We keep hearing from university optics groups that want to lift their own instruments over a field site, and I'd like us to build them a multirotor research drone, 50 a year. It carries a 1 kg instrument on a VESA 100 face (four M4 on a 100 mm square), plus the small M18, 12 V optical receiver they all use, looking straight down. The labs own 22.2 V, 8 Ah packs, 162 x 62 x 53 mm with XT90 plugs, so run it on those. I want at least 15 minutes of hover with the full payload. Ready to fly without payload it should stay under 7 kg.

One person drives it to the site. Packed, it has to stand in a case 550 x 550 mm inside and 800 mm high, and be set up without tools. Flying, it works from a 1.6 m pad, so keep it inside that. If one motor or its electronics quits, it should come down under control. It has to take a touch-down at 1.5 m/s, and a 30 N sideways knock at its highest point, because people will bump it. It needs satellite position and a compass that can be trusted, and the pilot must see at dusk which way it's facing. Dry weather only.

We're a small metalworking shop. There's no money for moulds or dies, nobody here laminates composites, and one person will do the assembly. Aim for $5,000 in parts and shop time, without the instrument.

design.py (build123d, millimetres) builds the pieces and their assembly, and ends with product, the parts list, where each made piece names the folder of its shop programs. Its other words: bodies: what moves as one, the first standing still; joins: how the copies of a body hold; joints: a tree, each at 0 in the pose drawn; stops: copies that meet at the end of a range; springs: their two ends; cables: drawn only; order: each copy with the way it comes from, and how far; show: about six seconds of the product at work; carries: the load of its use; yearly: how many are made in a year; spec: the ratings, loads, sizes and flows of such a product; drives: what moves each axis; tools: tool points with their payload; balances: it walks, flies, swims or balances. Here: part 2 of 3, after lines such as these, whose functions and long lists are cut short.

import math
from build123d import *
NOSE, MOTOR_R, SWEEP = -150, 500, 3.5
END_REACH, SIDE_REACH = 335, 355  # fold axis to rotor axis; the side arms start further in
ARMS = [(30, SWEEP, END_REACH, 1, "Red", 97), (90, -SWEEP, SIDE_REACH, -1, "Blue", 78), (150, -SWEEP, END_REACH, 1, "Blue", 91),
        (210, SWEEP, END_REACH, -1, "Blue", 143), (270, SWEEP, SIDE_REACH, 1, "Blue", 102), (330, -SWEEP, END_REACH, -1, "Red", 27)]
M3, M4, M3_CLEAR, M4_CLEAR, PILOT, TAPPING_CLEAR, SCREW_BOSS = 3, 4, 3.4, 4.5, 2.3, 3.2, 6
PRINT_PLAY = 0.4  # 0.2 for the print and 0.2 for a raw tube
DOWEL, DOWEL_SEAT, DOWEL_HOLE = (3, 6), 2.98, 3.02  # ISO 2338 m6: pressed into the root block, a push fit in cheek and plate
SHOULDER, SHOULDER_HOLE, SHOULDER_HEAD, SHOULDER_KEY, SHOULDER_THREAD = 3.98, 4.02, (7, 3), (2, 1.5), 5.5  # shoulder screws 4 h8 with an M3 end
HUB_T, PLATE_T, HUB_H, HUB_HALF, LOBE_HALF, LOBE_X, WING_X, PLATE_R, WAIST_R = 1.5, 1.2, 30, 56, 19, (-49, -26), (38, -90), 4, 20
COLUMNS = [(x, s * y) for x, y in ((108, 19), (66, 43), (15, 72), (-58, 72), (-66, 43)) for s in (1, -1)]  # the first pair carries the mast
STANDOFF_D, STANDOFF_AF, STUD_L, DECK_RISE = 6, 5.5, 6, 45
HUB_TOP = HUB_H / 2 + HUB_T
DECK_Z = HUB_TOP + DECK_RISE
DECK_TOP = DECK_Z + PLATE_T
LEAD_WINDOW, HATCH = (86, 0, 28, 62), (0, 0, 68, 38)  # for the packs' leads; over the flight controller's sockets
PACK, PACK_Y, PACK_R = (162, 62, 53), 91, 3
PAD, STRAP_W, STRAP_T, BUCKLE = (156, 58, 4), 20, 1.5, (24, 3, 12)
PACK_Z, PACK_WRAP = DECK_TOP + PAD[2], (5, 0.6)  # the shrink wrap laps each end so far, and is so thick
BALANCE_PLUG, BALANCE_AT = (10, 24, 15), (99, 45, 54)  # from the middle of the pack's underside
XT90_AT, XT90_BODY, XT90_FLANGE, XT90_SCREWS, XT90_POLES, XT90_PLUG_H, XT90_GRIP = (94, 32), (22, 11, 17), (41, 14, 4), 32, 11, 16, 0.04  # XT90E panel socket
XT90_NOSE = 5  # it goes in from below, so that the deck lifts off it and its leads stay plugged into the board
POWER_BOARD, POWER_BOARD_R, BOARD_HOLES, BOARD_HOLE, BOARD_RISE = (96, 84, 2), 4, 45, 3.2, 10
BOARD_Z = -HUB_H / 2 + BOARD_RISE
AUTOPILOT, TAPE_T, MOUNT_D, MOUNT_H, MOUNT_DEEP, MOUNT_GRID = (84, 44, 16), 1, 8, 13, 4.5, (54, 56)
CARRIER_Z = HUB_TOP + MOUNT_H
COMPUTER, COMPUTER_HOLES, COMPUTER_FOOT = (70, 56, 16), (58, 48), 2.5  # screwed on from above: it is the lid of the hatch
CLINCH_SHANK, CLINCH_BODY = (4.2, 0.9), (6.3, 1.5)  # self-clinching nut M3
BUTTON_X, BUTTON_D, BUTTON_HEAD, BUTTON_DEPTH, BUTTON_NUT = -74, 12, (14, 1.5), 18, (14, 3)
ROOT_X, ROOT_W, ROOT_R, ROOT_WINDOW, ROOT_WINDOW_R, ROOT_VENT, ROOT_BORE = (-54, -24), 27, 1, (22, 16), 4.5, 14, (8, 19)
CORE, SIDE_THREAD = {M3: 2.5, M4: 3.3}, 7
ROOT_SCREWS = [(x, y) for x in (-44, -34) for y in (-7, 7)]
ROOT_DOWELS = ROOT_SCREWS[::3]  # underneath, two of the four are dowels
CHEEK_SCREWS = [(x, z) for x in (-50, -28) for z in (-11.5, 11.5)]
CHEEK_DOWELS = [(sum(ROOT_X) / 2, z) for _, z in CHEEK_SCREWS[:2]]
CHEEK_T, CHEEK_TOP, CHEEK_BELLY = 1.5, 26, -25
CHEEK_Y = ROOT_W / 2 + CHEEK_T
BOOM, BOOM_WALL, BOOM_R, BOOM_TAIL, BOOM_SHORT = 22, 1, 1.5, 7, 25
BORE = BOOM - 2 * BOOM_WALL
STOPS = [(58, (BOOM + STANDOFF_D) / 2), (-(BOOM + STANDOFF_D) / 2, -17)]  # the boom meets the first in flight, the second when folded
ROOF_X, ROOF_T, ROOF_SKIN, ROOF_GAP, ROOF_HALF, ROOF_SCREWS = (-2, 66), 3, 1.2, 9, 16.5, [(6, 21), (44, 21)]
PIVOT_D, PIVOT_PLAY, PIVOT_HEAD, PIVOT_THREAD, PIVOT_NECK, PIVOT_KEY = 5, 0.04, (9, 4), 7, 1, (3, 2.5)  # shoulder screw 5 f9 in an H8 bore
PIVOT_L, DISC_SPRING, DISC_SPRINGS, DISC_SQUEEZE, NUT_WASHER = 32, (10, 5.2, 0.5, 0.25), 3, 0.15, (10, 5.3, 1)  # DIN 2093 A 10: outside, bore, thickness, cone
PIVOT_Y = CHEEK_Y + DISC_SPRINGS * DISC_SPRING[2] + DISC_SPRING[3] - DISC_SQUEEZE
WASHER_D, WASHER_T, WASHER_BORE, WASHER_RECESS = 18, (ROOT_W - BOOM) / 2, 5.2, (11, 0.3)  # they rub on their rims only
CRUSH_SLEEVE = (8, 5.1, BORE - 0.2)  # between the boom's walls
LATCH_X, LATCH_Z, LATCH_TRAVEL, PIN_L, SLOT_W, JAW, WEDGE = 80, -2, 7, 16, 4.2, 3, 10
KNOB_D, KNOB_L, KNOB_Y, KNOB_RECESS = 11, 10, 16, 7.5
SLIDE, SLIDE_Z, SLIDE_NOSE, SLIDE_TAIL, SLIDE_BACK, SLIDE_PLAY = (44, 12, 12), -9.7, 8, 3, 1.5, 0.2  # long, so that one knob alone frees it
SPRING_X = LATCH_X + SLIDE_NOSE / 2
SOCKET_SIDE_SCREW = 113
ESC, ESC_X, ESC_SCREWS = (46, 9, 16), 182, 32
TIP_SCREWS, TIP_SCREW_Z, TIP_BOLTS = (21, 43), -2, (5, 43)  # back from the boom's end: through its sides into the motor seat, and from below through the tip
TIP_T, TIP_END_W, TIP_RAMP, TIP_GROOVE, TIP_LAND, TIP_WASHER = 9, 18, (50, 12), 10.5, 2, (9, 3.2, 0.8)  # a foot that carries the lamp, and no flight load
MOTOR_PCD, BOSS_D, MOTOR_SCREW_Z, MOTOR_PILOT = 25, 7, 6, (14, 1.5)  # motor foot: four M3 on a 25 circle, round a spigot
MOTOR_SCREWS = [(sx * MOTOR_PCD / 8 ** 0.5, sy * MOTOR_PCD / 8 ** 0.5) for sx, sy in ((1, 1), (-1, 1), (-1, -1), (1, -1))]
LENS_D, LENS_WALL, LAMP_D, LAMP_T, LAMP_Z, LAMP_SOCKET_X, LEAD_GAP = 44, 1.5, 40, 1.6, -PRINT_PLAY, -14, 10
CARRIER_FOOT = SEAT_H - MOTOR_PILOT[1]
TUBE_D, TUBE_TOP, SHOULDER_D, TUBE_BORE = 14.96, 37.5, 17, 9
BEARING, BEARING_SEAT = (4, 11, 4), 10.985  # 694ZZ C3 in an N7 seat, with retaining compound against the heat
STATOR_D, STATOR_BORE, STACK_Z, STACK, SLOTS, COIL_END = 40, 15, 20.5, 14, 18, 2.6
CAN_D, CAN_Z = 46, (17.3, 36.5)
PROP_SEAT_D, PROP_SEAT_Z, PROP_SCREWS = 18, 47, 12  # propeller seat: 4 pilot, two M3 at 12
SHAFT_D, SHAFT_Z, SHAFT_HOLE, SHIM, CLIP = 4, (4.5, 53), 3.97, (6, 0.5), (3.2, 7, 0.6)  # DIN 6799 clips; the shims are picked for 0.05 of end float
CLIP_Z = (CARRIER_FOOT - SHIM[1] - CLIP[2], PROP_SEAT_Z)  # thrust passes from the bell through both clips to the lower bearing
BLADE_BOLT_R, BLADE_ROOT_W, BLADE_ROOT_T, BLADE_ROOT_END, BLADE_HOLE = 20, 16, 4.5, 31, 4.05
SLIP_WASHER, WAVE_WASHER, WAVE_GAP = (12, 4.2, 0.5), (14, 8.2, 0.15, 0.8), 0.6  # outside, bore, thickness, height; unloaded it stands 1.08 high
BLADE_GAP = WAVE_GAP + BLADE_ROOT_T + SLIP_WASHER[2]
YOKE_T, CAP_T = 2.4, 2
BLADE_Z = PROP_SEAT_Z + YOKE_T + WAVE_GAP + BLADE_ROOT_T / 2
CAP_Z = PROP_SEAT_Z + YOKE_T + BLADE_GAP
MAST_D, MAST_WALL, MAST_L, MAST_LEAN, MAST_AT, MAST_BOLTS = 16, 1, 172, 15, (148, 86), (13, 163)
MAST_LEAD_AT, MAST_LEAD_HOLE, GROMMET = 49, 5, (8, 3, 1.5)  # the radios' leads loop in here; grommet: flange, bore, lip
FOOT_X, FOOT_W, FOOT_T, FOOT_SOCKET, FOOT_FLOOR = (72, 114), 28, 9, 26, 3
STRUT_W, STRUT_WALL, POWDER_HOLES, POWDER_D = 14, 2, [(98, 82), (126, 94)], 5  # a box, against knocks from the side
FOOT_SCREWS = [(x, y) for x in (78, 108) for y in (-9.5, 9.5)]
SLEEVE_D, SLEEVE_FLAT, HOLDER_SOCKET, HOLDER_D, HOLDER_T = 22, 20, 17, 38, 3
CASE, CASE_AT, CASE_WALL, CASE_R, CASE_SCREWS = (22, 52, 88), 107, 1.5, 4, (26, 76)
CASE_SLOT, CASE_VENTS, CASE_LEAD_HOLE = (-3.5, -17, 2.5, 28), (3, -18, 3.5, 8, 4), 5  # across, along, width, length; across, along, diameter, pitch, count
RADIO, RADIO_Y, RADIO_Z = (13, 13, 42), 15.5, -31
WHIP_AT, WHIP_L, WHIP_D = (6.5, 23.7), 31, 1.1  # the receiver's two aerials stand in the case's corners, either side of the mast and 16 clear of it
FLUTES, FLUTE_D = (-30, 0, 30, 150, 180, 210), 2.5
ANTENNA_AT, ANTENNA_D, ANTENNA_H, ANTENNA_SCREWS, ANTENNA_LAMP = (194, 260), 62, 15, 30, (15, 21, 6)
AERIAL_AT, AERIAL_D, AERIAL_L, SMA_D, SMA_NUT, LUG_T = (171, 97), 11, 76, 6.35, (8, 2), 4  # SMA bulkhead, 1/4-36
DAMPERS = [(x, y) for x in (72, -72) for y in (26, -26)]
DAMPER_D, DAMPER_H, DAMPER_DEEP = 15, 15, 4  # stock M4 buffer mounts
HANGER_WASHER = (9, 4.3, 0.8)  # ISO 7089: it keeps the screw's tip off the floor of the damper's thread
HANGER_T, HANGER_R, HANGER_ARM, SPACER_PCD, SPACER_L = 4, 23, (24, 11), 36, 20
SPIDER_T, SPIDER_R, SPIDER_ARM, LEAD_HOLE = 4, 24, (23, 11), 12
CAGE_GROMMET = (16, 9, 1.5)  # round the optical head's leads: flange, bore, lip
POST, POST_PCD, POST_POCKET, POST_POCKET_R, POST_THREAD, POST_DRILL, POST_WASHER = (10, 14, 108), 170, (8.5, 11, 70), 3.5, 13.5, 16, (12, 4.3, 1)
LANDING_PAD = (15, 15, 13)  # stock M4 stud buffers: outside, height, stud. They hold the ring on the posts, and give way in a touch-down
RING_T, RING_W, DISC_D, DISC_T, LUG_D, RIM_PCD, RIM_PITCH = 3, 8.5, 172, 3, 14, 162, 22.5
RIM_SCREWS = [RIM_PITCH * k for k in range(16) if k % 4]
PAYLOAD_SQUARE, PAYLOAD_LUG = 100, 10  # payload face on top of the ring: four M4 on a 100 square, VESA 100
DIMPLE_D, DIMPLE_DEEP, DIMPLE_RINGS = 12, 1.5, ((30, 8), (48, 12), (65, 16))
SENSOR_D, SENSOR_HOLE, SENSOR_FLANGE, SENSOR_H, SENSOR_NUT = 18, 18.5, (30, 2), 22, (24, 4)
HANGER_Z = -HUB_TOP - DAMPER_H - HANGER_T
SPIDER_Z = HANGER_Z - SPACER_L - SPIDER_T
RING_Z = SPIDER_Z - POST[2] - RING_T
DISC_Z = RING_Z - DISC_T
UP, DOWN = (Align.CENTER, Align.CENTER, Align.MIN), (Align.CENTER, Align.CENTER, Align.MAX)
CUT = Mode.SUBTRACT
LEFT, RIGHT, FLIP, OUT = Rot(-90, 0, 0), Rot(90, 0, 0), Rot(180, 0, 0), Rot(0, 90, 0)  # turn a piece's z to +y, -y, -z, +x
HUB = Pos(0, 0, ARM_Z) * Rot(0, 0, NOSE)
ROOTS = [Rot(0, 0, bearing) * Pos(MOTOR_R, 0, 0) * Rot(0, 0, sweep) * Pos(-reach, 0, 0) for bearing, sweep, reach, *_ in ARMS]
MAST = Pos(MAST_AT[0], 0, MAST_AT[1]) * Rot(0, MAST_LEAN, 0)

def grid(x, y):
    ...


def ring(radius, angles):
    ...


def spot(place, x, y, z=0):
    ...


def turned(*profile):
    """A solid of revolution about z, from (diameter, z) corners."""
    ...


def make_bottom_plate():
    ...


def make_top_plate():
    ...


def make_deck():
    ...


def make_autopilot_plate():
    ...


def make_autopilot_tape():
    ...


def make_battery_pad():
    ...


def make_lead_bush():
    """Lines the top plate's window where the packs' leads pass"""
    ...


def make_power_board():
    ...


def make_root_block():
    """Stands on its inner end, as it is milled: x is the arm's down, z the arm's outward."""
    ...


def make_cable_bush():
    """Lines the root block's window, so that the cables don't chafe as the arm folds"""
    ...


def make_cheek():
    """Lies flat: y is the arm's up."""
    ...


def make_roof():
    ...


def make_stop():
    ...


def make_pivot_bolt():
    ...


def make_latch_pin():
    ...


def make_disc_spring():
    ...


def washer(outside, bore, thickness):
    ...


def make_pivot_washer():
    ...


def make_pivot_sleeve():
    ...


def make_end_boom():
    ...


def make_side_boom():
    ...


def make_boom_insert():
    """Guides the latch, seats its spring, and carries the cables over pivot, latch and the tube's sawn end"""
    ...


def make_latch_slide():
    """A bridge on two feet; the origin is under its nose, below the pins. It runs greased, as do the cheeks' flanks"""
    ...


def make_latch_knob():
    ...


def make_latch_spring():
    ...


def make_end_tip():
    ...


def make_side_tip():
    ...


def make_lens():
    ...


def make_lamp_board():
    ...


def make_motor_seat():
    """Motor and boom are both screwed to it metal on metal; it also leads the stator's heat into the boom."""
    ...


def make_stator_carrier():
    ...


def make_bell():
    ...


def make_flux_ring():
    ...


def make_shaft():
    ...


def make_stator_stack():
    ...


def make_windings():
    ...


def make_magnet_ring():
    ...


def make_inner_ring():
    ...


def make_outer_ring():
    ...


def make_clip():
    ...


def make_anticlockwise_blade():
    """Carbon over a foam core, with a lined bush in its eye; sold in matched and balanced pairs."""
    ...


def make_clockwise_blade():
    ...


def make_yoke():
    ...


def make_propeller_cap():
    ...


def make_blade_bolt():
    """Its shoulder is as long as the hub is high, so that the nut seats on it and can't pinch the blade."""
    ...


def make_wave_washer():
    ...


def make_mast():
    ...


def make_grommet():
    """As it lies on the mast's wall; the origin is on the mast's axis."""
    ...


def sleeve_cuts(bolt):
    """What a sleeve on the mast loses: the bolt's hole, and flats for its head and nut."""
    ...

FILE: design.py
def make_mast_foot():
    low, high = spot(MAST, 0, 0, -FOOT_FLOOR), spot(MAST, 0, 0, FOOT_SOCKET - 3)
    with BuildPart() as foot:
        with BuildSketch(Plane.XZ) as strut:
            Polygon((FOOT_X[0] + 2, DECK_TOP), (FOOT_X[1], DECK_TOP), (low.X - 6, low.Z + 3), (high.X - 6, high.Z), (98, 97), align=None)
        extrude(amount=STRUT_W / 2, both=True)
        with BuildSketch(Plane.XZ):
            offset(strut.sketch_local, amount=-STRUT_WALL)
        extrude(amount=STRUT_W / 2 - STRUT_WALL, both=True, mode=CUT)
        with Locations(*[Pos(x, 0, z) * LEFT for x, z in POWDER_HOLES]):
            Cylinder(POWDER_D / 2, STRUT_W, mode=CUT)
        with BuildSketch(Plane.XY.offset(DECK_TOP)):
            with Locations(*FOOT_SCREWS):
                Circle(FOOT_W / 2 - FOOT_SCREWS[1][1] + 0.2)
        extrude(amount=FOOT_T)
        with BuildSketch(Plane.XY.offset(DECK_TOP)):
            with Locations((sum(FOOT_X) / 2, 0)):
                RectangleRounded(FOOT_X[1] - FOOT_X[0], FOOT_W + 1, 5)
        extrude(amount=3)
        with BuildSketch(Plane.XZ):
            SlotCenterPoint((AERIAL_AT[0] - 7, AERIAL_AT[1]), AERIAL_AT, AERIAL_D + 2)
            with Locations(AERIAL_AT):
                Circle(SMA_D / 2 + 0.15, mode=CUT)
        extrude(amount=LUG_T / 2, both=True)
        with Locations(MAST * Pos(0, 0, -FOOT_FLOOR)):
            Cylinder(SLEEVE_D / 2, FOOT_FLOOR + FOOT_SOCKET, align=UP)
            Cylinder(MAST_D / 2 - 3, FOOT_SOCKET, align=UP, mode=CUT)
        with Locations(MAST):
            Cylinder((MAST_D + PRINT_PLAY) / 2, MAST_L, align=UP, mode=CUT)
            add(sleeve_cuts(MAST_BOLTS[0]), mode=CUT)
        with Locations(*[(x, y, DECK_TOP) for x, y in FOOT_SCREWS]):
            Cylinder(PILOT / 2, FOOT_T, align=UP, mode=CUT)
    return foot.part


def make_antenna_holder():
    x, z = ANTENNA_AT
    with BuildPart() as holder:
        with Locations(MAST * Pos(0, 0, MAST_L - HOLDER_SOCKET)):
            Cylinder(SLEEVE_D / 2, 2 * HOLDER_SOCKET, align=UP)
        with Locations(*[MAST * Pos(u, v, MAST_L - HOLDER_SOCKET) for u, v in ring(SLEEVE_D / 2 + 0.3, FLUTES)]):
            Cylinder(FLUTE_D / 2, HOLDER_SOCKET - 3, align=UP, mode=CUT)
        split(bisect_by=Plane.XY.offset(z - 1), keep=Keep.BOTTOM)
        with Locations((x, 0, z)):
            Cylinder(HOLDER_D / 2, HOLDER_T, align=DOWN)
            with GridLocations(0, ANTENNA_SCREWS, 1, 2):
                Cylinder(M3_CLEAR / 2, HOLDER_T, align=DOWN, mode=CUT)
        with Locations(MAST):
            Cylinder((MAST_D + PRINT_PLAY) / 2, MAST_L, align=UP, mode=CUT)
            Cylinder(MAST_D / 2 - 3, MAST_L + HOLDER_SOCKET, align=UP, mode=CUT)
            add(sleeve_cuts(MAST_BOLTS[1]), mode=CUT)
    return holder.part


def make_radio_case():
    """One of two like halves, which four screws draw shut on the mast. It is open toward -x."""
    (deep, wide, high), gap = CASE, PRINT_PLAY
    with BuildPart() as case:
        Box(deep, wide, high)
        fillet(case.edges().filter_by(Axis.Z), CASE_R)
        with BuildSketch():
            RectangleRounded(deep - 2 * CASE_WALL, wide - 2 * CASE_WALL, CASE_R - CASE_WALL)
        extrude(amount=high / 2 - CASE_WALL, both=True, mode=CUT)
        with Locations(*[(0, 0, s * CASE_SCREWS[1] / 2) for s in (1, -1)]):
            Box(deep - 1, CASE_SCREWS[0] + 8, high - CASE_SCREWS[1] - 1)  # the two saddles
        with Locations(*[(deep / 2 - 1, s * (WHIP_AT[1] - WHIP_D / 2 - 0.75), high / 2 - 1) for s in (1, -1)]):
            Box(deep / 2 - WHIP_AT[0] + 1, 1, WHIP_L - 6, align=(Align.MAX, Align.CENTER, Align.MAX))  # ribs that hold the receiver's aerials against the side walls
        split(bisect_by=Plane.YZ.offset(gap))
        with BuildSketch(Plane.YZ.offset(deep / 2)):
            with Locations(CASE_SLOT[:2]):
                SlotOverall(CASE_SLOT[3], CASE_SLOT[2], rotation=90)
            with Locations(CASE_VENTS[:2]), GridLocations(0, CASE_VENTS[3], 1, CASE_VENTS[4]):
                Circle(CASE_VENTS[2] / 2)
        extrude(amount=-CASE_WALL, mode=CUT)
        Cylinder(MAST_D / 2, high, mode=CUT)
        for z in (CASE_SCREWS[1] / 2, -CASE_SCREWS[1] / 2):
            with Locations(Pos(0, CASE_SCREWS[0] / 2, z) * OUT):
                Cylinder(TAPPING_CLEAR / 2, deep, align=UP, mode=CUT)
                with Locations((0, 0, 4)):
                    Cylinder(3.1, deep, align=UP, mode=CUT)
            with Locations(Pos(0, -CASE_SCREWS[0] / 2, z) * OUT):
                Cylinder(PILOT / 2, deep / 2 - CASE_WALL, align=UP, mode=CUT)
        with Locations(*[(0, s * (wide / 2 - 5), -high / 2) for s in (1, -1)]):
            Cylinder(CASE_LEAD_HOLE / 2, 2 * CASE_WALL, mode=CUT)
    return case.part


# ---------------------------------------------------------------- payload cage
def star(radius, ends, widths, blend):
    """A disc with a tapered arm to each end, and a hole there and in the middle."""
    with BuildSketch() as sketch:
        Circle(radius)
        for x, y in ends:
            length = math.hypot(x, y)
            with Locations(Rot(0, 0, math.degrees(math.atan2(y, x)))):
                Polygon((0, -widths[0] / 2), (length, -widths[1] / 2), (length, widths[1] / 2), (0, widths[0] / 2), align=None)
        fillet([v for v in sketch.vertices() if math.hypot(v.X, v.Y) < radius + 1], blend)
        with Locations(*ends):
            Circle(widths[1] / 2 + 1)
            Circle(M4_CLEAR / 2, mode=CUT)
        Circle(LEAD_HOLE / 2, mode=CUT)
    return sketch.sketch


def make_hanger_plate():
    with BuildPart() as plate:
        with BuildSketch() as sketch:
            add(star(HANGER_R, DAMPERS, HANGER_ARM, 25))
            fillet([v for v in sketch.vertices() if abs(v.Y) < 0.01 and abs(v.X) > HANGER_R], 3)
            with PolarLocations(SPACER_PCD / 2, 4, 45):
                Circle(M3_CLEAR / 2, mode=CUT)
        extrude(amount=HANGER_T)
    return plate.part


def make_spider():
    with BuildPart() as spider:
        with BuildSketch():
            add(star(SPIDER_R, ring(POST_PCD / 2, range(0, 360, 90)), SPIDER_ARM, 8))
            with PolarLocations(SPACER_PCD / 2, 4):
                Circle(M3_CLEAR / 2, mode=CUT)
        extrude(amount=SPIDER_T)
    return spider.part


def cage_grommet(panel):
    flange, bore, lip = CAGE_GROMMET
    return turned((bore, -lip), (flange, -lip), (flange, 0), (LEAD_HOLE, 0), (LEAD_HOLE, panel), (flange, panel), (flange, panel + lip), (bore, panel + lip))


def make_post():
    with BuildPart() as post:
        Box(*POST, align=UP)
        with BuildSketch(Plane.YZ.offset(-POST[0] / 2)):  # hollow toward the middle of the cage
            with Locations((0, POST[2] / 2)):
                RectangleRounded(*POST_POCKET[1:], POST_POCKET_R)
        extrude(amount=POST_POCKET[0], mode=CUT)
        with Locations((0, 0, 0), (0, 0, POST[2])):
            Cylinder(M4 / 2, 2 * POST_THREAD, mode=CUT)
            Cylinder(CORE[M4] / 2, 2 * POST_DRILL, mode=CUT)
    return post.part


def disc_sketch():
    with BuildSketch() as sketch:
        Circle(DISC_D / 2)
        with PolarLocations(POST_PCD / 2, 4):
            Circle(LUG_D / 2)
        fillet([v for v in sketch.vertices() if abs(math.hypot(v.X, v.Y) - DISC_D / 2) < 0.01], 5)
        with PolarLocations(POST_PCD / 2, 4):
            Circle(M4_CLEAR / 2, mode=CUT)
    return sketch.sketch


def make_payload_ring():
    with BuildPart() as part:
        with BuildSketch():
            add(disc_sketch())
            Circle(DISC_D / 2 - RING_W, mode=CUT)
            with PolarLocations((PAYLOAD_SQUARE / 2 ** 0.5 + DISC_D / 2 - RING_W + 2) / 2, 4, 45):
                SlotCenterToCenter(DISC_D / 2 - RING_W + 2 - PAYLOAD_SQUARE / 2 ** 0.5, PAYLOAD_LUG)
            with Locations(*grid(PAYLOAD_SQUARE, PAYLOAD_SQUARE)):
                Circle(M4 / 2, mode=CUT)
            with Locations(*ring(RIM_PCD / 2, RIM_SCREWS)):
                Circle(M3 / 2, mode=CUT)
        extrude(amount=RING_T)
    return part.part


def make_payload_plate():
    with BuildPart() as plate:
        with BuildSketch():
            add(disc_sketch())
            Circle(SENSOR_HOLE / 2, mode=CUT)
            with Locations(*ring(RIM_PCD / 2, RIM_SCREWS)):
                Circle(M3_CLEAR / 2, mode=CUT)
            with Locations(*grid(PAYLOAD_SQUARE, PAYLOAD_SQUARE)):
                Circle(M4_CLEAR / 2, mode=CUT)  # for the tips of the payload's screws
        extrude(amount=DISC_T)
        for radius, count in DIMPLE_RINGS:
            with PolarLocations(radius, count):
                Cylinder(DIMPLE_D / 2, DIMPLE_DEEP, align=UP, mode=CUT)
    return plate.part


# ---------------------------------------------------------------- bought units
def case(size, radius, holes=(), deep=5):
    with BuildPart() as unit:
        with BuildSketch():
            RectangleRounded(*size[:2], radius)
        extrude(amount=size[2])
        chamfer(unit.edges().group_by(Axis.Z)[-1], radius / 3)
        for x, y in holes:
            with Locations((x, y)):
                Cylinder(M3 / 2, deep, align=UP, mode=CUT)
    return unit.part


def make_battery():
    with BuildPart() as pack:
        Box(*PACK, align=UP)
        fillet(pack.edges(), PACK_R)
        with BuildSketch(*[Plane.YZ.offset(s * PACK[0] / 2) for s in (1, -1)]):
            with Locations((0, PACK[2] / 2)):
                RectangleRounded(PACK[1] - 2 * PACK_WRAP[0], PACK[2] - 2 * PACK_WRAP[0], PACK_R)
        extrude(amount=PACK_WRAP[1], both=True, mode=CUT)
        add(make_balance_plug(), mode=CUT)
    return pack.part


def make_balance_plug():
    x, y, z = BALANCE_AT
    with BuildPart() as plug:
        with Locations(BALANCE_AT):
            Box(*BALANCE_PLUG)
        chamfer(plug.edges(), 1)
        with BuildSketch(Plane.XY.offset(z - 14)):  # its ribbon of seven wires runs to the cells' tabs
            tabs = PACK[0] / 2 - 6
            Polygon((tabs, y - 24), (tabs, 0), (tabs + 2, 0), (tabs + 2, y - 26), (x + 1, y - 24), (x + 1, y - 9), (x - 1, y - 9), (x - 1, y - 22), align=None)
        extrude(amount=9)
    return plug.part


def make_strap():
    high = PACK_Z + PACK[2] - DECK_Z
    with BuildPart() as strap:
        with BuildSketch(Plane.YZ):
            with Locations((0, high / 2)):
                RectangleRounded(PACK[1] + 2 * STRAP_T, high + 2 * STRAP_T, STRAP_T)
                Rectangle(PACK[1], high, mode=CUT)
        extrude(amount=STRAP_W / 2, both=True)
        with Locations((0, -PACK[1] / 2 - STRAP_T - BUCKLE[1] / 2, 0.65 * high)):
            Box(*BUCKLE)
    return strap.part


def make_battery_socket():
    with BuildPart() as socket:
        with BuildSketch():
            SlotOverall(*XT90_FLANGE[:2])
            with GridLocations(XT90_SCREWS, 0, 2, 1):
                Circle(M3 / 2, mode=CUT)
        extrude(amount=-XT90_FLANGE[2])
        with BuildSketch(Plane.XY.offset(XT90_NOSE)):
            RectangleRounded(*XT90_BODY[:2], 2)
        extrude(amount=-XT90_NOSE - XT90_BODY[2])
        with BuildSketch(Plane.XY.offset(XT90_NOSE)):
            RectangleRounded(XT90_BODY[0] - 2, XT90_BODY[1] - 2, 1.5)
        extrude(amount=-10, mode=CUT)
    return socket.part


def make_battery_plug():
    with BuildPart() as plug:
        add(case((*XT90_BODY[:2], XT90_PLUG_H), 2))
        with BuildSketch():
            RectangleRounded(XT90_BODY[0] - 2 + XT90_GRIP, XT90_BODY[1] - 2 + XT90_GRIP, 1.5)
        extrude(amount=-9.5)
    return plug.part


def make_autopilot():
    with BuildPart() as unit:
        add(case(AUTOPILOT, 4))
        with Locations((0, 0, AUTOPILOT[2])), GridLocations(14, 24, 5, 2):
            Box(10, 4, 3, align=DOWN, mode=CUT)  # JST GH sockets
    return unit.part


def make_computer():
    with BuildPart() as unit:
        add(case(COMPUTER, 4))
        with Locations(*[(x, y, COMPUTER_FOOT) for x, y in grid(*COMPUTER_HOLES)]):
            Cylinder(M3_CLEAR / 2, 2 * COMPUTER_FOOT, mode=CUT)
            Box(13, 9, COMPUTER[2], align=UP, mode=CUT)
        with Locations((0, 0, COMPUTER[2])), GridLocations(0, 5, 1, 7):
            Box(COMPUTER[0] - 10, 2.5, 4, align=DOWN, mode=CUT)  # cooling fins
    return unit.part


def make_speed_controller():
    return case((ESC[0], ESC[2], ESC[1]), 1.5, [(s * ESC_SCREWS / 2, 0) for s in (1, -1)], 6)


def make_antenna():
    with BuildPart() as puck:
        add(turned((0, 0), (HOLDER_D + 2, 0), (ANTENNA_D, 4.5), (ANTENNA_D, 9), (ANTENNA_D - 12, ANTENNA_H - 2), (ANTENNA_D / 2, ANTENNA_H), (0, ANTENNA_H)))
        with Locations((*ANTENNA_LAMP[:2], 1)):
            Cylinder(ANTENNA_LAMP[2] / 2, 4, align=UP)  # its lamp
        with GridLocations(0, ANTENNA_SCREWS, 1, 2):
            Cylinder(M3 / 2, 6, align=UP, mode=CUT)
    return puck.part


def make_aerial():
    return turned((0, -LUG_T - 5), (SMA_D, -LUG_T - 5), (SMA_D, 0), (9, 0), (9, 9), (AERIAL_D, 11), (AERIAL_D, AERIAL_L - 2), (AERIAL_D - 4, AERIAL_L), (0, AERIAL_L))


def make_arming_button():
    head, high = BUTTON_HEAD
    return turned((0, -BUTTON_DEPTH), (BUTTON_D - 2, -BUTTON_DEPTH), (BUTTON_D - 2, -12), (BUTTON_D, -12), (BUTTON_D, 0), (head, 0), (head, high - 0.8), (head - 1.6, high), (9, high), (9, high + 0.3), (0, high + 0.3))


def make_optical_head():
    flange, high = SENSOR_FLANGE
    return turned((0, 0), (9, 0), (10, -high), (flange - 1, -high), (flange, 0.5 - high), (flange, 0), (SENSOR_D, 0), (SENSOR_D, SENSOR_H), (0, SENSOR_H))


def damper(d, high, thread, deep):
    return turned((thread, 0), (d, 0), (d, 1.5), (d - 1.5, high / 2), (d, high - 1.5), (d, high), (thread, high), (thread, high - deep), (0, high - deep), (0, deep), (thread, deep))


def make_landing_pad():
    """The origin is on its upper face, at the foot of the stud."""
    d, high, stud = LANDING_PAD
    return turned((0, -high), (d - 2, -high), (d, 1 - high), (d, 0), (M4, 0), (M4, stud - 0.5), (M4 - 1, stud), (0, stud))


def hex_nut(across, high, bore):
    with BuildPart() as nut:
        with BuildSketch():
            RegularPolygon(across / 2, 6, major_radius=False)
            Circle(bore / 2, mode=CUT)
        extrude(amount=high)
    return nut.part


def lock_nut(d):
    across, hexagon, high = {3: (5.5, 2.4, 4), 4: (7, 3.2, 5)}[d]
    with BuildPart() as nut:
        add(hex_nut(across, hexagon, d))
        add(turned((d, hexagon), (0.95 * across, hexagon), (0.8 * across, high), (d, high)))
    return nut.part


def make_clinch_nut():
    (shank, deep), (body, high) = CLINCH_SHANK, CLINCH_BODY
    return turned((M3, -deep), (shank, -deep), (shank, 0), (body, 0), (body, high), (M3, high))


def make_dowel():
    d, length = DOWEL
    return turned((0, 0), (d - 0.6, 0), (d, 0.3), (d, length - 0.3), (d - 0.6, length), (0, length))


def make_deck_standoff():
    with BuildPart() as standoff:
        with BuildSketch():
            RegularPolygon(STANDOFF_AF / 2, 6, major_radius=False)
        extrude(amount=DECK_RISE)
        Cylinder(M3 / 2, STUD_L, align=DOWN)
        with Locations((0, 0, DECK_RISE)):
            Cylinder(M3 / 2, 9, align=DOWN, mode=CUT)
    return standoff.part


def screw(head, d, length):
    """head: "cap" (ISO 4762), "button" (ISO 7380) or "tapping" (pan head)."""
    across, high, key = {("cap", 3): (5.5, 3, 2.5), ("cap", 4): (7, 4, 3), ("button", 3): (5.7, 1.65, 2), ("button", 4): (7.6, 2.2, 2.5), ("tapping", 2.9): (5.5, 2.4, 2)}[head, d]
    crown = {"cap": [(across, 0.9 * high), (0.9 * across, high)], "button": [(across, 0.15 * high), (0.9 * across, 0.4 * high), (0.5 * across, high)],
             "tapping": [(across, 0.58 * high), (0.65 * across, high)]}[head]
    point = [(0.6, -length), (d, 2.3 - length)] if head == "tapping" else [(0.77 * d, -length), (d, 0.12 * d - length)]
    with BuildPart() as part:
        add(turned((0, -length), *point, (d, 0), (across, 0), *crown, (0, high)))
        with BuildSketch(Plane.XY.offset(high)):
            if head == "tapping":
                for angle in (0, 90):
                    Rectangle(3, 0.7, rotation=angle)
            else:
                RegularPolygon(key / 2, 6, major_radius=False)
        extrude(amount=-0.6 * high, mode=CUT)
    return part.part


# ---------------------------------------------------------------- places of the copies
FOLDS = [HUB * root for root in ROOTS]
MOTORS = [fold * Pos(arm[2], 0, 0) for fold, arm in zip(FOLDS, ARMS)]
ROTORS = [Pos(motor.position) * Rot(0, 0, NOSE + arm[5]) for motor, arm in zip(MOTORS, ARMS)]
CAGE, MAST_TOP = HUB * Rot(0, 0, 45), HUB * MAST
BOTH = (LEFT, RIGHT)


def of(places, column, value):
    """The places of those arms that have this value in that column of ARMS."""
    return [place for place, arm in zip(places, ARMS) if arm[column] == value]


if __name__ == "__main__":
    button3 = {length: screw("button", 3, length) for length in (5, 6, 8, 10, 25)}
    cap3 = {length: screw("cap", 3, length) for length in (6, 10, 16)}
    tapping = {length: screw("tapping", 2.9, length) for length in (9.5, 13)}
    damper_screw, hanger_screw, post_screw, blade_bolt = screw("button", 4, 5), screw("button", 4, 8), screw("cap", 4, 16), make_blade_bolt()
    nut3, nut4 = lock_nut(3), lock_nut(4)
    root_block, cheek, roof, stop, pivot_bolt, pivot_washer = make_root_block(), make_cheek(), make_roof(), make_stop(), make_pivot_bolt(), make_pivot_washer()
    end_boom, side_boom, insert, end_tip, side_tip = make_end_boom(), make_side_boom(), make_boom_insert(), make_end_tip(), make_side_tip()
    slide, pin, knob, spring = make_latch_slide(), make_latch_pin(), make_latch_knob(), make_latch_spring()
    dowel, sleeve, disc_spring, nut_washer, tip_washer = make_dowel(), make_pivot_sleeve(), make_disc_spring(), washer(*NUT_WASHER), washer(*TIP_WASHER)
    wave_washer, slip_washer, hanger_washer = make_wave_washer(), washer(*SLIP_WASHER), washer(*HANGER_WASHER)
    lens, lamp_board, seat, carrier, controller = make_lens(), make_lamp_board(), make_motor_seat(), make_stator_carrier(), make_speed_controller()
    stack, windings, inner_ring, outer_ring = make_stator_stack(), make_windings(), make_inner_ring(), make_outer_ring()
    bell, flux_ring, magnets, shaft, shim, clip = make_bell(), make_flux_ring(), make_magnet_ring(), make_shaft(), washer(SHIM[0], SHAFT_D + 0.1, SHIM[1]), make_clip()
    yoke, cap, anticlockwise, clockwise = make_yoke(), make_propeller_cap(), make_anticlockwise_blade(), make_clockwise_blade()
    hub_standoff, deck_standoff, board_spacer, cage_spacer = washer(STANDOFF_D, M3, HUB_H), make_deck_standoff(), hex_nut(STANDOFF_AF, BOARD_RISE, M3), washer(STANDOFF_D, M3, SPACER_L)
    mount, cage_damper, post, post_washer = damper(MOUNT_D, MOUNT_H, M3, MOUNT_DEEP), damper(DAMPER_D, DAMPER_H, M4, DAMPER_DEEP), make_post(), washer(*POST_WASHER)
    landing_pad = make_landing_pad()
    battery, balance_plug, pad, strap, socket, plug = make_battery(), make_balance_plug(), make_battery_pad(), make_strap(), make_battery_socket(), make_battery_plug()
    radio_case, radio, grommet, bush, clinch_nut = make_radio_case(), case(RADIO, 1.5), make_grommet(), make_cable_bush(), make_clinch_nut()
    packs = [HUB * Pos(0, s * PACK_Y, 0) for s in (1, -1)]
    sockets = [HUB * Pos(XT90_AT[0], s * XT90_AT[1], DECK_Z) for s in (1, -1)]
    halves = [MAST_TOP * Pos(0, 0, CASE_AT) * Rot(0, 0, a) for a in (0, 180)]
    posts = [CAGE * Rot(0, 0, 90 * k) * Pos(POST_PCD / 2, 0, 0) for k in range(4)]
    bearings = (CARRIER_FOOT, TUBE_TOP - BEARING[2])

    assembly = Compound(children=[
        HUB * Pos(0, 0, -HUB_TOP) * make_bottom_plate(),  # Bottom plate-1
        HUB * Pos(0, 0, HUB_H / 2) * make_top_plate(),  # Top plate-1
        HUB * Pos(*LEAD_WINDOW[:2], HUB_TOP) * make_lead_bush(),  # Lead bush-1
        HUB * Pos(0, 0, DECK_Z) * make_deck(),  # Deck-1
        *[HUB * Pos(x, y, -HUB_H / 2) * hub_standoff for x, y in COLUMNS],  # Hub standoff
        *[HUB * Pos(x, y, HUB_TOP) * deck_standoff for x, y in COLUMNS],  # Deck standoff
        *[HUB * Pos(x, y, z) * way * button3[8] for z, way in ((-HUB_TOP, FLIP), (DECK_TOP, Rot())) for x, y in COLUMNS],  # Standoff screw
        HUB * Pos(0, 0, BOARD_Z) * make_power_board(),  # Power board-1
        *[HUB * Pos(x, y, -HUB_H / 2) * board_spacer for x, y in grid(BOARD_HOLES, BOARD_HOLES)],  # Board spacer
        *[HUB * Pos(x, y, z) * way * button3[6] for z, way in ((-HUB_TOP, FLIP), (BOARD_Z + POWER_BOARD[2], Rot())) for x, y in grid(BOARD_HOLES, BOARD_HOLES)],  # Board screw
        *[HUB * Pos(x, y, HUB_TOP) * mount for x, y in grid(*MOUNT_GRID)],  # Autopilot damper
        *[HUB * Pos(x, y, z) * way * button3[5] for z, way in ((HUB_H / 2, FLIP), (CARRIER_Z + PLATE_T, Rot())) for x, y in grid(*MOUNT_GRID)],  # Autopilot screw
        HUB * Pos(0, 0, CARRIER_Z) * make_autopilot_plate(),  # Autopilot plate-1
        HUB * Pos(0, 0, CARRIER_Z + PLATE_T) * make_autopilot_tape(),  # Autopilot tape-1
        HUB * Pos(0, 0, CARRIER_Z + PLATE_T + TAPE_T) * make_autopilot(),  # Flight controller-1
        HUB * Pos(0, 0, DECK_TOP) * make_computer(),  # Companion computer-1
        *[HUB * Pos(x, y, DECK_TOP + COMPUTER_FOOT) * button3[6] for x, y in grid(*COMPUTER_HOLES)],  # Computer screw
        *[HUB * Pos(x, y, DECK_Z) * FLIP * clinch_nut for x, y in grid(*COMPUTER_HOLES)],  # Computer nut
        HUB * Pos(BUTTON_X, 0, DECK_TOP) * make_arming_button(),  # Arming button-1
        HUB * Pos(BUTTON_X, 0, DECK_Z) * FLIP * hex_nut(*BUTTON_NUT, BUTTON_D),  # Button nut-1
        *[place * socket for place in sockets],  # Battery socket
        *[place * Pos(s * XT90_SCREWS / 2, 0, PLATE_T) * button3[5] for place in sockets for s in (1, -1)],  # Socket screw
        *[place * Pos(0, 0, XT90_NOSE) * plug for place in sockets],  # Battery plug
        *[packs[0] * Pos(0, 0, DECK_TOP) * pad, packs[1] * Pos(0, 0, DECK_TOP + PAD[2]) * FLIP * pad],  # Battery pad
        *[place * Pos(0, 0, PACK_Z) * battery for place in packs],  # Battery
        *[place * Pos(0, 0, PACK_Z) * balance_plug for place in packs],  # Balance plug
        *[place * Pos(0, 0, DECK_Z) * Rot(0, 0, a) * strap for place, a in zip(packs, (180, 0))],  # Battery strap
        HUB * make_mast_foot(),  # Mast foot-1
        *[HUB * Pos(x, y, DECK_Z) * FLIP * tapping[9.5] for x, y in FOOT_SCREWS],  # Foot screw
        MAST_TOP * make_mast(),  # Mast-1
        *[MAST_TOP * Pos(0, 0, MAST_LEAD_AT) * Rot(0, 0, a) * grommet for a in (0, 180)],  # Mast grommet
        *[MAST_TOP * Pos(0, 0, s) * RIGHT * Pos(0, 0, SLEEVE_FLAT / 2) * button3[25] for s in MAST_BOLTS],  # Mast bolt
        *[MAST_TOP * Pos(0, 0, s) * LEFT * Pos(0, 0, SLEEVE_FLAT / 2) * nut3 for s in MAST_BOLTS],  # Mast nut
        HUB * make_antenna_holder(),  # Antenna holder-1
        HUB * Pos(ANTENNA_AT[0], 0, ANTENNA_AT[1]) * make_antenna(),  # Satellite antenna-1
        *[HUB * Pos(ANTENNA_AT[0], s * ANTENNA_SCREWS / 2, ANTENNA_AT[1] - HOLDER_T) * FLIP * button3[8] for s in (1, -1)],  # Antenna screw
        *[place * radio_case for place in halves],  # Radio case
        *[place * Pos(4, CASE_SCREWS[0] / 2, s * CASE_SCREWS[1] / 2) * OUT * tapping[13] for place in halves for s in (1, -1)],  # Case screw
        halves[0] * Pos(CASE_WALL + RADIO[0] / 2 - CASE[0] / 2, -RADIO_Y, RADIO_Z) * radio,  # Telemetry radio-1
        halves[0] * Pos(CASE_WALL + RADIO[0] / 2 - CASE[0] / 2, RADIO_Y, RADIO_Z) * radio,  # Control receiver-1
        HUB * Pos(AERIAL_AT[0], LUG_T / 2, AERIAL_AT[1]) * LEFT * make_aerial(),  # Aerial-1
        HUB * Pos(AERIAL_AT[0], -LUG_T / 2, AERIAL_AT[1]) * RIGHT * hex_nut(*SMA_NUT, SMA_D),  # Aerial nut-1
        *[HUB * Pos(x, y, -HUB_TOP - DAMPER_H) * cage_damper for x, y in DAMPERS],  # Cage damper
        *[HUB * Pos(x, y, -HUB_H / 2) * damper_screw for x, y in DAMPERS],  # Damper screw
        *[HUB * Pos(x, y, HANGER_Z) * FLIP * hanger_washer for x, y in DAMPERS],  # Hanger washer
        *[HUB * Pos(x, y, HANGER_Z - HANGER_WASHER[2]) * FLIP * hanger_screw for x, y in DAMPERS],  # Hanger screw
        HUB * Pos(0, 0, HANGER_Z) * make_hanger_plate(),  # Hanger plate-1
        *[CAGE * Pos(x, y, SPIDER_Z + SPIDER_T) * cage_spacer for x, y in ring(SPACER_PCD / 2, range(0, 360, 90))],  # Cage spacer
        *[CAGE * Pos(x, y, z) * way * button3[10] for z, way in ((SPIDER_Z, FLIP), (HANGER_Z + HANGER_T, Rot())) for x, y in ring(SPACER_PCD / 2, range(0, 360, 90))],  # Spacer screw
        CAGE * Pos(0, 0, SPIDER_Z) * make_spider(),  # Spider-1
        CAGE * Pos(0, 0, HANGER_Z) * cage_grommet(HANGER_T),  # Hanger grommet-1
        CAGE * Pos(0, 0, SPIDER_Z) * cage_grommet(SPIDER_T),  # Spider grommet-1
        *[place * Pos(0, 0, RING_Z + RING_T) * post for place in posts],  # Post
        *[place * Pos(0, 0, SPIDER_Z + SPIDER_T + POST_WASHER[2]) * post_screw for place in posts],  # Post screw
        *[place * Pos(0, 0, SPIDER_Z + SPIDER_T) * post_washer for place in posts],  # Post washer
        *[place * Pos(0, 0, DISC_Z) * landing_pad for place in posts],  # Landing pad
        CAGE * Pos(0, 0, RING_Z) * make_payload_ring(),  # Payload ring-1
        CAGE * Pos(0, 0, DISC_Z) * make_payload_plate(),  # Payload plate-1
        *[CAGE * Pos(x, y, DISC_Z) * FLIP * cap3[6] for x, y in ring(RIM_PCD / 2, RIM_SCREWS)],  # Rim screw
        CAGE * Pos(0, 0, DISC_Z) * make_optical_head(),  # Optical head-1
        CAGE * Pos(0, 0, RING_Z) * hex_nut(*SENSOR_NUT, SENSOR_D),  # Optical head nut-1
        *[fold * Pos(ROOT_X[0], 0, 0) * OUT * root_block for fold in FOLDS],  # Root block
        *[fold * Pos(ROOT_X[0], 0, 0) * OUT * bush for fold in FOLDS],  # Cable bush
        *[fold * Pos(x, y, z) * way * button3[6] for fold in FOLDS for z, way in ((-HUB_TOP, FLIP), (HUB_TOP, Rot())) for x, y in ROOT_SCREWS if z > 0 or (x, y) not in ROOT_DOWELS],  # Root screw
        *[fold * Pos(x, y, -HUB_TOP) * dowel for fold in FOLDS for x, y in ROOT_DOWELS],  # Root dowel
        *[fold * Pos(x, 0, z) * way * Pos(0, 0, CHEEK_Y - DOWEL[1]) * dowel for fold in FOLDS for way in BOTH for x, z in CHEEK_DOWELS],  # Cheek dowel
        *[fold * Pos(0, y, 0) * RIGHT * cheek for fold in FOLDS for y in (CHEEK_Y, CHEEK_T - CHEEK_Y)],  # Cheek
        *[fold * Pos(x, 0, z) * way * Pos(0, 0, CHEEK_Y) * button3[6] for fold in FOLDS for way in BOTH for x, z in CHEEK_SCREWS + STOPS],  # Cheek screw
        *[fold * Pos(x, 0, z) * LEFT * stop for fold in FOLDS for x, z in STOPS],  # Stop
        *[fold * roof for fold in FOLDS],  # Roof
        *[fold * Pos(x, 0, z) * way * Pos(0, 0, CHEEK_Y) * tapping[9.5] for fold in FOLDS for way in BOTH for x, z in ROOF_SCREWS],  # Roof screw
        *[fold * RIGHT * Pos(0, 0, PIVOT_Y) * pivot_bolt for fold in FOLDS],  # Pivot bolt
        *[fold * RIGHT * Pos(0, 0, CHEEK_Y + k * DISC_SPRING[2]) * disc_spring for fold in FOLDS for k in range(DISC_SPRINGS)],  # Disc spring
        *[fold * LEFT * Pos(0, 0, CHEEK_Y) * nut_washer for fold in FOLDS],  # Nut washer
        *[fold * LEFT * Pos(0, 0, CHEEK_Y + NUT_WASHER[2]) * nut4 for fold in FOLDS],  # Pivot nut
        *[fold * way * Pos(0, 0, ROOT_W / 2 - WASHER_T) * pivot_washer for fold in FOLDS for way in BOTH],  # Pivot washer
        *[fold * end_boom for fold in of(FOLDS, 2, END_REACH)],  # End boom
        *[fold * side_boom for fold in of(FOLDS, 2, SIDE_REACH)],  # Side boom
        *[fold * insert for fold in FOLDS],  # Boom insert
        *[fold * LEFT * Pos(0, 0, -CRUSH_SLEEVE[2] / 2) * sleeve for fold in FOLDS],  # Pivot sleeve
        *[fold * Pos(SOCKET_SIDE_SCREW, 0, LATCH_Z) * way * Pos(0, 0, BOOM / 2) * tapping[9.5] for fold in FOLDS for way in BOTH],  # Insert screw
        *[fold * Pos(LATCH_X, 0, SLIDE_Z) * slide for fold in FOLDS],  # Latch slide
        *[fold * Pos(LATCH_X, 0, LATCH_Z) * way * Pos(0, 0, SLIDE[1] / 2 + PIN_L) * pin for fold in FOLDS for way in BOTH],  # Latch pin
        *[fold * Pos(LATCH_X, 0, LATCH_Z) * way * Pos(0, 0, KNOB_Y) * knob for fold in FOLDS for way in BOTH],  # Latch knob
        *[fold * Pos(SPRING_X, 0, LATCH_Z) * OUT * spring for fold in FOLDS],  # Latch spring
        *[fold * Pos(ESC_X, -BORE / 2, 0) * LEFT * controller for fold in FOLDS],  # Speed controller
        *[fold * Pos(ESC_X + s * ESC_SCREWS / 2, -BOOM / 2, 0) * RIGHT * button3[6] for fold in FOLDS for s in (1, -1)],  # Controller screw
        *[motor * end_tip for motor in of(MOTORS, 2, END_REACH)],  # End tip
        *[motor * side_tip for motor in of(MOTORS, 2, SIDE_REACH)],  # Side tip
        *[motor * Pos(-BOOM_SHORT - x, 0, -BOOM / 2 - TIP_LAND - TIP_WASHER[2]) * FLIP * button3[8] for motor in MOTORS for x in TIP_BOLTS],  # Tip screw
        *[motor * Pos(-BOOM_SHORT - x, 0, -BOOM / 2 - TIP_LAND) * FLIP * tip_washer for motor in MOTORS for x in TIP_BOLTS],  # Tip washer
        *[motor * Pos(0, 0, -BOOM / 2) * lens for motor in of(MOTORS, 4, "Red")],  # Red lens
        *[motor * Pos(0, 0, -BOOM / 2) * lens for motor in of(MOTORS, 4, "Blue")],  # Blue lens
        *[motor * Pos(0, 0, LAMP_Z) * FLIP * lamp_board for motor in MOTORS],  # Lamp board
        *[motor * Pos(x, y, LAMP_Z) * tapping[9.5] for motor in MOTORS for x, y in MOTOR_SCREWS[::2]],  # Lamp screw
        *[motor * seat for motor in MOTORS],  # Motor seat
        *[motor * Pos(-BOOM_SHORT - x, 0, TIP_SCREW_Z) * way * Pos(0, 0, BOOM / 2) * button3[6] for motor in MOTORS for way in BOTH for x in TIP_SCREWS],  # Seat screw
        *[motor * Pos(x, y, MOTOR_SCREW_Z) * FLIP * cap3[10] for motor in MOTORS for x, y in MOTOR_SCREWS],  # Motor screw
        *[motor * carrier for motor in MOTORS],  # Stator carrier
        *[motor * Pos(0, 0, STACK_Z) * stack for motor in MOTORS],  # Stator stack
        *[motor * Pos(0, 0, STACK_Z) * windings for motor in MOTORS],  # Windings
        *[motor * Pos(0, 0, z) * outer_ring for motor in MOTORS for z in bearings],  # Bearing outer ring
        *[rotor * Pos(0, 0, z) * inner_ring for rotor in ROTORS for z in bearings],  # Bearing inner ring
        *[rotor * bell for rotor in ROTORS],  # Bell
        *[rotor * Pos(0, 0, CAN_Z[0]) * flux_ring for rotor in ROTORS],  # Flux ring
        *[rotor * Pos(0, 0, STACK_Z) * magnets for rotor in ROTORS],  # Magnet ring
        *[rotor * shaft for rotor in ROTORS],  # Shaft
        *[rotor * Pos(0, 0, z) * shim for rotor in ROTORS for z in (CARRIER_FOOT - SHIM[1], TUBE_TOP)],  # Shim
        *[rotor * Pos(0, 0, z) * clip for rotor in ROTORS for z in CLIP_Z],  # Clip
        *[rotor * Pos(0, 0, PROP_SEAT_Z) * yoke for rotor in ROTORS],  # Yoke
        *[rotor * Pos(0, 0, BLADE_Z) * Rot(0, 0, a) * anticlockwise for rotor in of(ROTORS, 3, 1) for a in (0, 180)],  # Anticlockwise blade
        *[rotor * Pos(0, 0, BLADE_Z) * Rot(0, 0, a) * clockwise for rotor in of(ROTORS, 3, -1) for a in (0, 180)],  # Clockwise blade
        *[rotor * Pos(s * BLADE_BOLT_R, 0, BLADE_Z - BLADE_ROOT_T / 2 - WAVE_WASHER[3]) * wave_washer for rotor in ROTORS for s in (1, -1)],  # Wave washer
        *[rotor * Pos(s * BLADE_BOLT_R, 0, CAP_Z - SLIP_WASHER[2]) * slip_washer for rotor in ROTORS for s in (1, -1)],  # Slip washer
        *[rotor * Pos(0, 0, CAP_Z) * cap for rotor in ROTORS],  # Propeller cap
        *[rotor * Pos(s * BLADE_BOLT_R, 0, CAP_Z + CAP_T) * blade_bolt for rotor in ROTORS for s in (1, -1)],  # Blade bolt
        *[rotor * Pos(s * BLADE_BOLT_R, 0, PROP_SEAT_Z) * FLIP * nut3 for rotor in ROTORS for s in (1, -1)],  # Blade nut
        *[rotor * Pos(0, s * PROP_SCREWS / 2, CAP_Z + CAP_T) * cap3[16] for rotor in ROTORS for s in (1, -1)],  # Propeller screw
    ])


# ---------------------------------------------------------------- product
def made(name, material, finish, **more):
    return {name: {"folder": name.lower().replace(" ", "_"), "material": material, "finish": finish, **more}}


def unit(name, bought, material, finish, grams, *threads, **more):
    return {name: {"bought": bought, "material": material, "finish": finish, "grams": grams, **({"threads": list(threads)} if threads else {}), **more}}


def standard(size, *names, finish="blackened steel"):
    return {name: {"bought": size, "finish": finish} for name in names}


def thread(d, start, end, at=(0, 0), male=False, pitch=None):
    return {"male": male, "d": d, "pitch": pitch or {3: 0.5, 4: 0.7}[d], "from": [*at, start], "to": [*at, end]}


def shoulder_thread(length):
    return thread(3, -length - PIVOT_NECK, -length - SHOULDER_THREAD, male=True)


ALLOY, HARD_ALLOY, BLACK, NYLON = "aluminium 6061-T6", "aluminium 7075-T6", "black anodised", "black plastic"
PACK_NAME = "lithium polymer battery pack 6S 22.2 V 8 Ah 25C with balance plug"
STATOR_NAME, BEARING_NAME = "wound brushless motor stator 4014, 18 slots, 330 rpm/V, 25 V 20 A", "ball bearing 694ZZ 4 x 11 x 4, clearance C3"
BUTTON_NAME, AERIAL_NAME, HEAD_NAME = "arming push button M12, momentary, 2 A", "stub aerial 915 MHz with SMA bulkhead and lead", "optical receiver head M18, 12 V 2 W"
pieces = {
    **made("Bottom plate", HARD_ALLOY, BLACK), **made("Top plate", HARD_ALLOY, BLACK), **made("Deck", HARD_ALLOY, BLACK), **made("Autopilot plate", HARD_ALLOY, BLACK),
    **made("Autopilot tape", "foam", "dark grey foam"), **made("Battery pad", "foam", "black foam"), **made("Lead bush", "PA12", NYLON),
    **made("Power board", "FR4", "black"), **made("Lamp board", "FR4", "white"),
    **made("Root block", ALLOY, BLACK), **made("Cable bush", "PA12", NYLON), **made("Cheek", HARD_ALLOY, BLACK), **made("Roof", "PA12", NYLON), **made("Stop", ALLOY, BLACK),
    **made("Pivot washer", "acetal (POM)", NYLON), **made("Pivot sleeve", ALLOY, "aluminium"),
    **made("End boom", ALLOY, BLACK), **made("Side boom", ALLOY, BLACK), **made("Boom insert", "PA12", NYLON),
    **made("Latch slide", ALLOY, "aluminium"), **made("Latch knob", ALLOY, "red anodised"), **made("Latch spring", "stainless steel 304", "stainless steel"),
    **made("End tip", "PA12", NYLON), **made("Side tip", "PA12", NYLON),
    **made("Red lens", "resin", "#ff3c28 plastic", folder="lens"), **made("Blue lens", "resin", "#1e32ff plastic", folder="lens"),
    **made("Motor seat", ALLOY, BLACK), **made("Stator carrier", ALLOY, "aluminium"), **made("Bell", ALLOY, BLACK),
    **made("Flux ring", "mild steel S235", "black paint"), **made("Shaft", "hardened shaft steel", "steel"),
    **made("Yoke", HARD_ALLOY, BLACK), **made("Propeller cap", HARD_ALLOY, BLACK),
    **made("Mast", ALLOY, BLACK), **made("Mast foot", "PA12", NYLON), **made("Antenna holder", "PA12", NYLON), **made("Radio case", "PA12", NYLON),
    **made("Hanger plate", HARD_ALLOY, BLACK), **made("Spider", HARD_ALLOY, BLACK), **made("Post", ALLOY, "#a88446 anodised"),
    **made("Payload ring", HARD_ALLOY, BLACK), **made("Payload plate", "ASA", NYLON),
    **unit("Battery", PACK_NAME, "lithium polymer", "#8494b8 plastic", 945), **unit("Balance plug", PACK_NAME, "PA6", "white plastic", 5),
    **unit("Battery strap", "hook-and-loop battery strap 20 x 300 with buckle", "fabric", "black fabric", 7),
    **unit("Battery socket", "XT90E panel socket with M3 brass inserts, 90 A", "PA6", NYLON, 10, *[thread(3, 0, -XT90_FLANGE[2], (s * XT90_SCREWS / 2, 0)) for s in (1, -1)]),
    **unit("Battery plug", "XT90-S anti-spark plug, 90 A", "PA6", NYLON, 9),
    **unit("Flight controller", "flight controller with gyroscopes, accelerometers, barometer and two supply inputs, 5 V 2.5 W", "ABS", "dark grey plastic", 40),
    **unit("Companion computer", "companion computer in finned case, 5 V 5 W", "aluminium", BLACK, 50),
    **unit("Speed controller", "brushless speed controller 40 A, 6S, sensorless, with settable current limit, in aluminium case", "aluminium", "dark grey anodised", 16, *[thread(3, 0, 6, (s * ESC_SCREWS / 2, 0)) for s in (1, -1)]),
    **unit("Satellite antenna", "GNSS receiver with antenna and compass, M3 brass inserts, 5 V 0.5 W", "ASA", NYLON, 36, *[thread(3, 0, 6, (0, s * ANTENNA_SCREWS / 2)) for s in (1, -1)]),
    **unit("Telemetry radio", "telemetry radio 915 MHz, 5 V 1 W", "ABS", NYLON, 12), **unit("Control receiver", "radio control receiver 2.4 GHz with two aerial leads, 5 V 0.5 W", "ABS", NYLON, 9),
    **unit("Aerial", AERIAL_NAME, "TPE", NYLON, 10, thread(SMA_D, 0, -LUG_T - 5, male=True, pitch=0.706)),
    **unit("Aerial nut", AERIAL_NAME, "brass", "gold", 0.5, thread(SMA_D, 0, SMA_NUT[1], pitch=0.706)),
    **unit("Arming button", BUTTON_NAME, "stainless steel 304", "stainless steel", 5.8, thread(BUTTON_D, 0, -12, male=True, pitch=0.75)),
    **unit("Button nut", BUTTON_NAME, "brass", "nickel", 1.1, thread(BUTTON_D, 0, BUTTON_NUT[1], pitch=0.75)),
    **unit("Optical head", HEAD_NAME, "aluminium", "#c8ccb0 anodised", 16, thread(SENSOR_D, 0, SENSOR_H, male=True, pitch=1)),
    **unit("Optical head nut", HEAD_NAME, "aluminium", BLACK, 3, thread(SENSOR_D, 0, SENSOR_NUT[1], pitch=1)),
    **unit("Stator stack", STATOR_NAME, "electrical steel", "#4f6b55 paint", 56), **unit("Windings", STATOR_NAME, "copper", "copper", 24),
    **unit("Magnet ring", "neodymium magnet ring N45SH, 24 poles, 43.7 x 40.8 x 14", "neodymium", "nickel", 18),
    **unit("Bearing outer ring", BEARING_NAME, "bearing steel 100Cr6", "steel", 1.2), **unit("Bearing inner ring", BEARING_NAME, "bearing steel 100Cr6", "steel", 0.5),
    **unit("Shim", "precision shim 4 x 6 x 0.5", "brass", "brass", 0.06),
    **unit("Pivot bolt", "precision shoulder screw 5 x 32, M4, stainless", "stainless steel 303", "stainless steel", 7.2, thread(4, -PIVOT_L - PIVOT_NECK, -PIVOT_L - PIVOT_THREAD, male=True)),
    **unit("Latch pin", "precision shoulder screw 4 x 16, M3, stainless", "stainless steel 303", "stainless steel", 2.7, shoulder_thread(PIN_L)),
    **unit("Blade bolt", "precision shoulder screw 4 x 10, M3, stainless", "stainless steel 303", "stainless steel", 2.1, shoulder_thread(YOKE_T + BLADE_GAP + CAP_T)),
    **unit("Disc spring", "disc spring DIN 2093 A, 10 x 5.2 x 0.5, 325 N", "stainless spring steel 301", "stainless steel", 0.22, flexible=True),
    **unit("Wave washer", "wave spring washer 8 x 14 x 0.15, for 8 mm shaft, 25 N", "spring steel", "bright steel", 0.12, flexible=True),
    **unit("Slip washer", "ptfe washer M4, 4.2 x 12 x 0.5", "PTFE", "white plastic", 0.11),
    **unit("Anticlockwise blade", "folding propeller blade 18 x 6 in, carbon, anticlockwise, of a balanced pair", "carbon fibre", NYLON, 14),
    **unit("Clockwise blade", "folding propeller blade 18 x 6 in, carbon, clockwise, of a balanced pair", "carbon fibre", NYLON, 14),
    **unit("Mast grommet", "rubber grommet for a 5 mm hole, 5 x 3, 1 mm panel", "rubber", "black rubber", 0.19, flexible=True),
    **unit("Hanger grommet", "rubber grommet for a 12 mm hole, 12 x 9, 4 mm panel", "rubber", "black rubber", 0.7, flexible=True),
    **unit("Spider grommet", "rubber grommet for a 12 mm hole, 12 x 9, 4 mm panel", "rubber", "black rubber", 0.7, flexible=True),
    **unit("Tip washer", "large or penny washer ISO7093 M3, 9 x 0.8, zinc steel", "steel", "blackened steel", 0.35),
    **unit("Hub standoff", "aluminium round spacer M3 x 30, threaded, outside 6", "aluminium", BLACK, 1.8, thread(3, 0, HUB_H)),
    **unit("Cage spacer", "aluminium round spacer M3 x 20, threaded, outside 6", "aluminium", BLACK, 1.2, thread(3, 0, SPACER_L)),
    **unit("Deck standoff", "male-female hexagon standoff M3 x 45 + 6, aluminium", "aluminium", BLACK, 3.1, thread(3, 0, -STUD_L, male=True), thread(3, DECK_RISE, DECK_RISE - 9)),
    **unit("Board spacer", "hexagon standoff M3 x 10, female-female, aluminium", "aluminium", BLACK, 0.55, thread(3, 0, BOARD_RISE)),
    **unit("Autopilot damper", "silicone buffer mount 8 x 13 M3, two tapped holes", "silicone", "blue rubber", 1.5, thread(3, 0, MOUNT_DEEP), thread(3, MOUNT_H, MOUNT_H - MOUNT_DEEP)),
    **unit("Cage damper", "rubber damper 15 x 15, tapped M4 at both ends", "rubber", "#8c2820 rubber", 7, thread(4, 0, DAMPER_DEEP), thread(4, DAMPER_H, DAMPER_H - DAMPER_DEEP)),
    **unit("Post washer", "large or penny washer ISO7093 M4, 12 x 1, zinc steel", "steel", "zinc steel", 0.8),
    **unit("Landing pad", "rubber buffer 15 x 15 with M4 x 13 stud at one end", "rubber", "black rubber", 6.5, thread(4, 0, LANDING_PAD[2], male=True)),
    **standard("ISO7380 M3x5", "Autopilot screw", "Socket screw"), **standard("ISO7380 M3x6", "Board screw", "Computer screw", "Controller screw", "Root screw", "Cheek screw", "Seat screw"),
    **standard("ISO7380 M3x8", "Standoff screw", "Tip screw"), **standard("ISO7380 M3x10", "Spacer screw"),
    **standard("ISO7380 M3x8", "Antenna screw", finish="brass"), **standard("ISO7380 M3x25", "Mast bolt", finish="brass"),  # no steel next to the compass
    **standard("ISO7380 M4x5", "Damper screw"), **standard("ISO7380 M4x8", "Hanger screw"), **standard("ISO7089 M4", "Hanger washer"),
    **standard("ISO4762 M3x6", "Rim screw"), **standard("ISO4762 M3x16", "Propeller screw", finish="stainless steel"), **standard("ISO4762 M3x10", "Motor screw"),
    **standard("ISO4762 M4x16", "Post screw", finish="stainless steel"),
    **standard("TAPPING 2.9x9.5", "Insert screw", "Lamp screw", "Roof screw", "Foot screw"), **standard("TAPPING 2.9x13", "Case screw"),
    **standard("ISO10511 M3", "Mast nut", finish="brass"), **standard("ISO10511 M3", "Blade nut", finish="zinc steel"), **standard("ISO10511 M4", "Pivot nut", finish="zinc steel"),
    **standard("ISO7089 M5", "Nut washer", finish="zinc steel"), **standard("CLINCH M3", "Computer nut", finish="stainless steel"),
    **standard("ISO2338 3x6", "Root dowel", "Cheek dowel", finish="stainless steel"), **standard("DIN6799 3.2", "Clip"),
}


def some(name, count, group=0):
    """The copies of a piece in one group of so many."""
    return [f"{name}-{count * group + k + 1}" for k in range(count)]


def variant(k, column, names, count=1):
    """Arm k's copies of a piece that comes in two kinds."""
    return some(names[ARMS[k][column]], count, sum(arm[column] == ARMS[k][column] for arm in ARMS[:k]))


def xyz(place, *at):
    return [round(v, 3) for v in spot(place, *at)]


def toward(place, *way):
    return [round(v, 5) for v in (spot(place, *way) - place.position).normalized()]


def put(copies, way=None, travel=20, **more):
    return {"put": [copies] if isinstance(copies, str) else list(copies), **({"from": way, "travel": travel} if way else {}), **more}


def group(name, *steps):
    return {"group": name, "steps": list(steps)}


def cable(d, colour, *points):
    """points: body, frame, place, direction"""
    return {"d": d, "finish": f"{colour} rubber", "through": [[body, xyz(place, *at), toward(place, *way)] for body, place, at, way in points]}


ABOVE, BELOW = [0, 0, 1], [0, 0, -1]
X, Y, Z, BACK, UNDER = (1, 0, 0), (0, 1, 0), (0, 0, 1), (-1, 0, 0), (0, 0, -1)
BOARD_TOP = BOARD_Z + POWER_BOARD[2]
# Folding draws 14 of cable round the pivot. The power leads keep it as a bow in the hub, the thin cores as an arch between the cheeks
BOWS, BOW_Z, ARCH = [(80, 11), (-10, 69), (-80, 11), (-80, -11), (-10, -69), (80, -11)], -9.5, (-17, 17)
bodies, joints, stops, springs, drives, joins, cables, arm_steps, propeller_steps = {"frame": []}, [], [], [], [], [], [], [], []
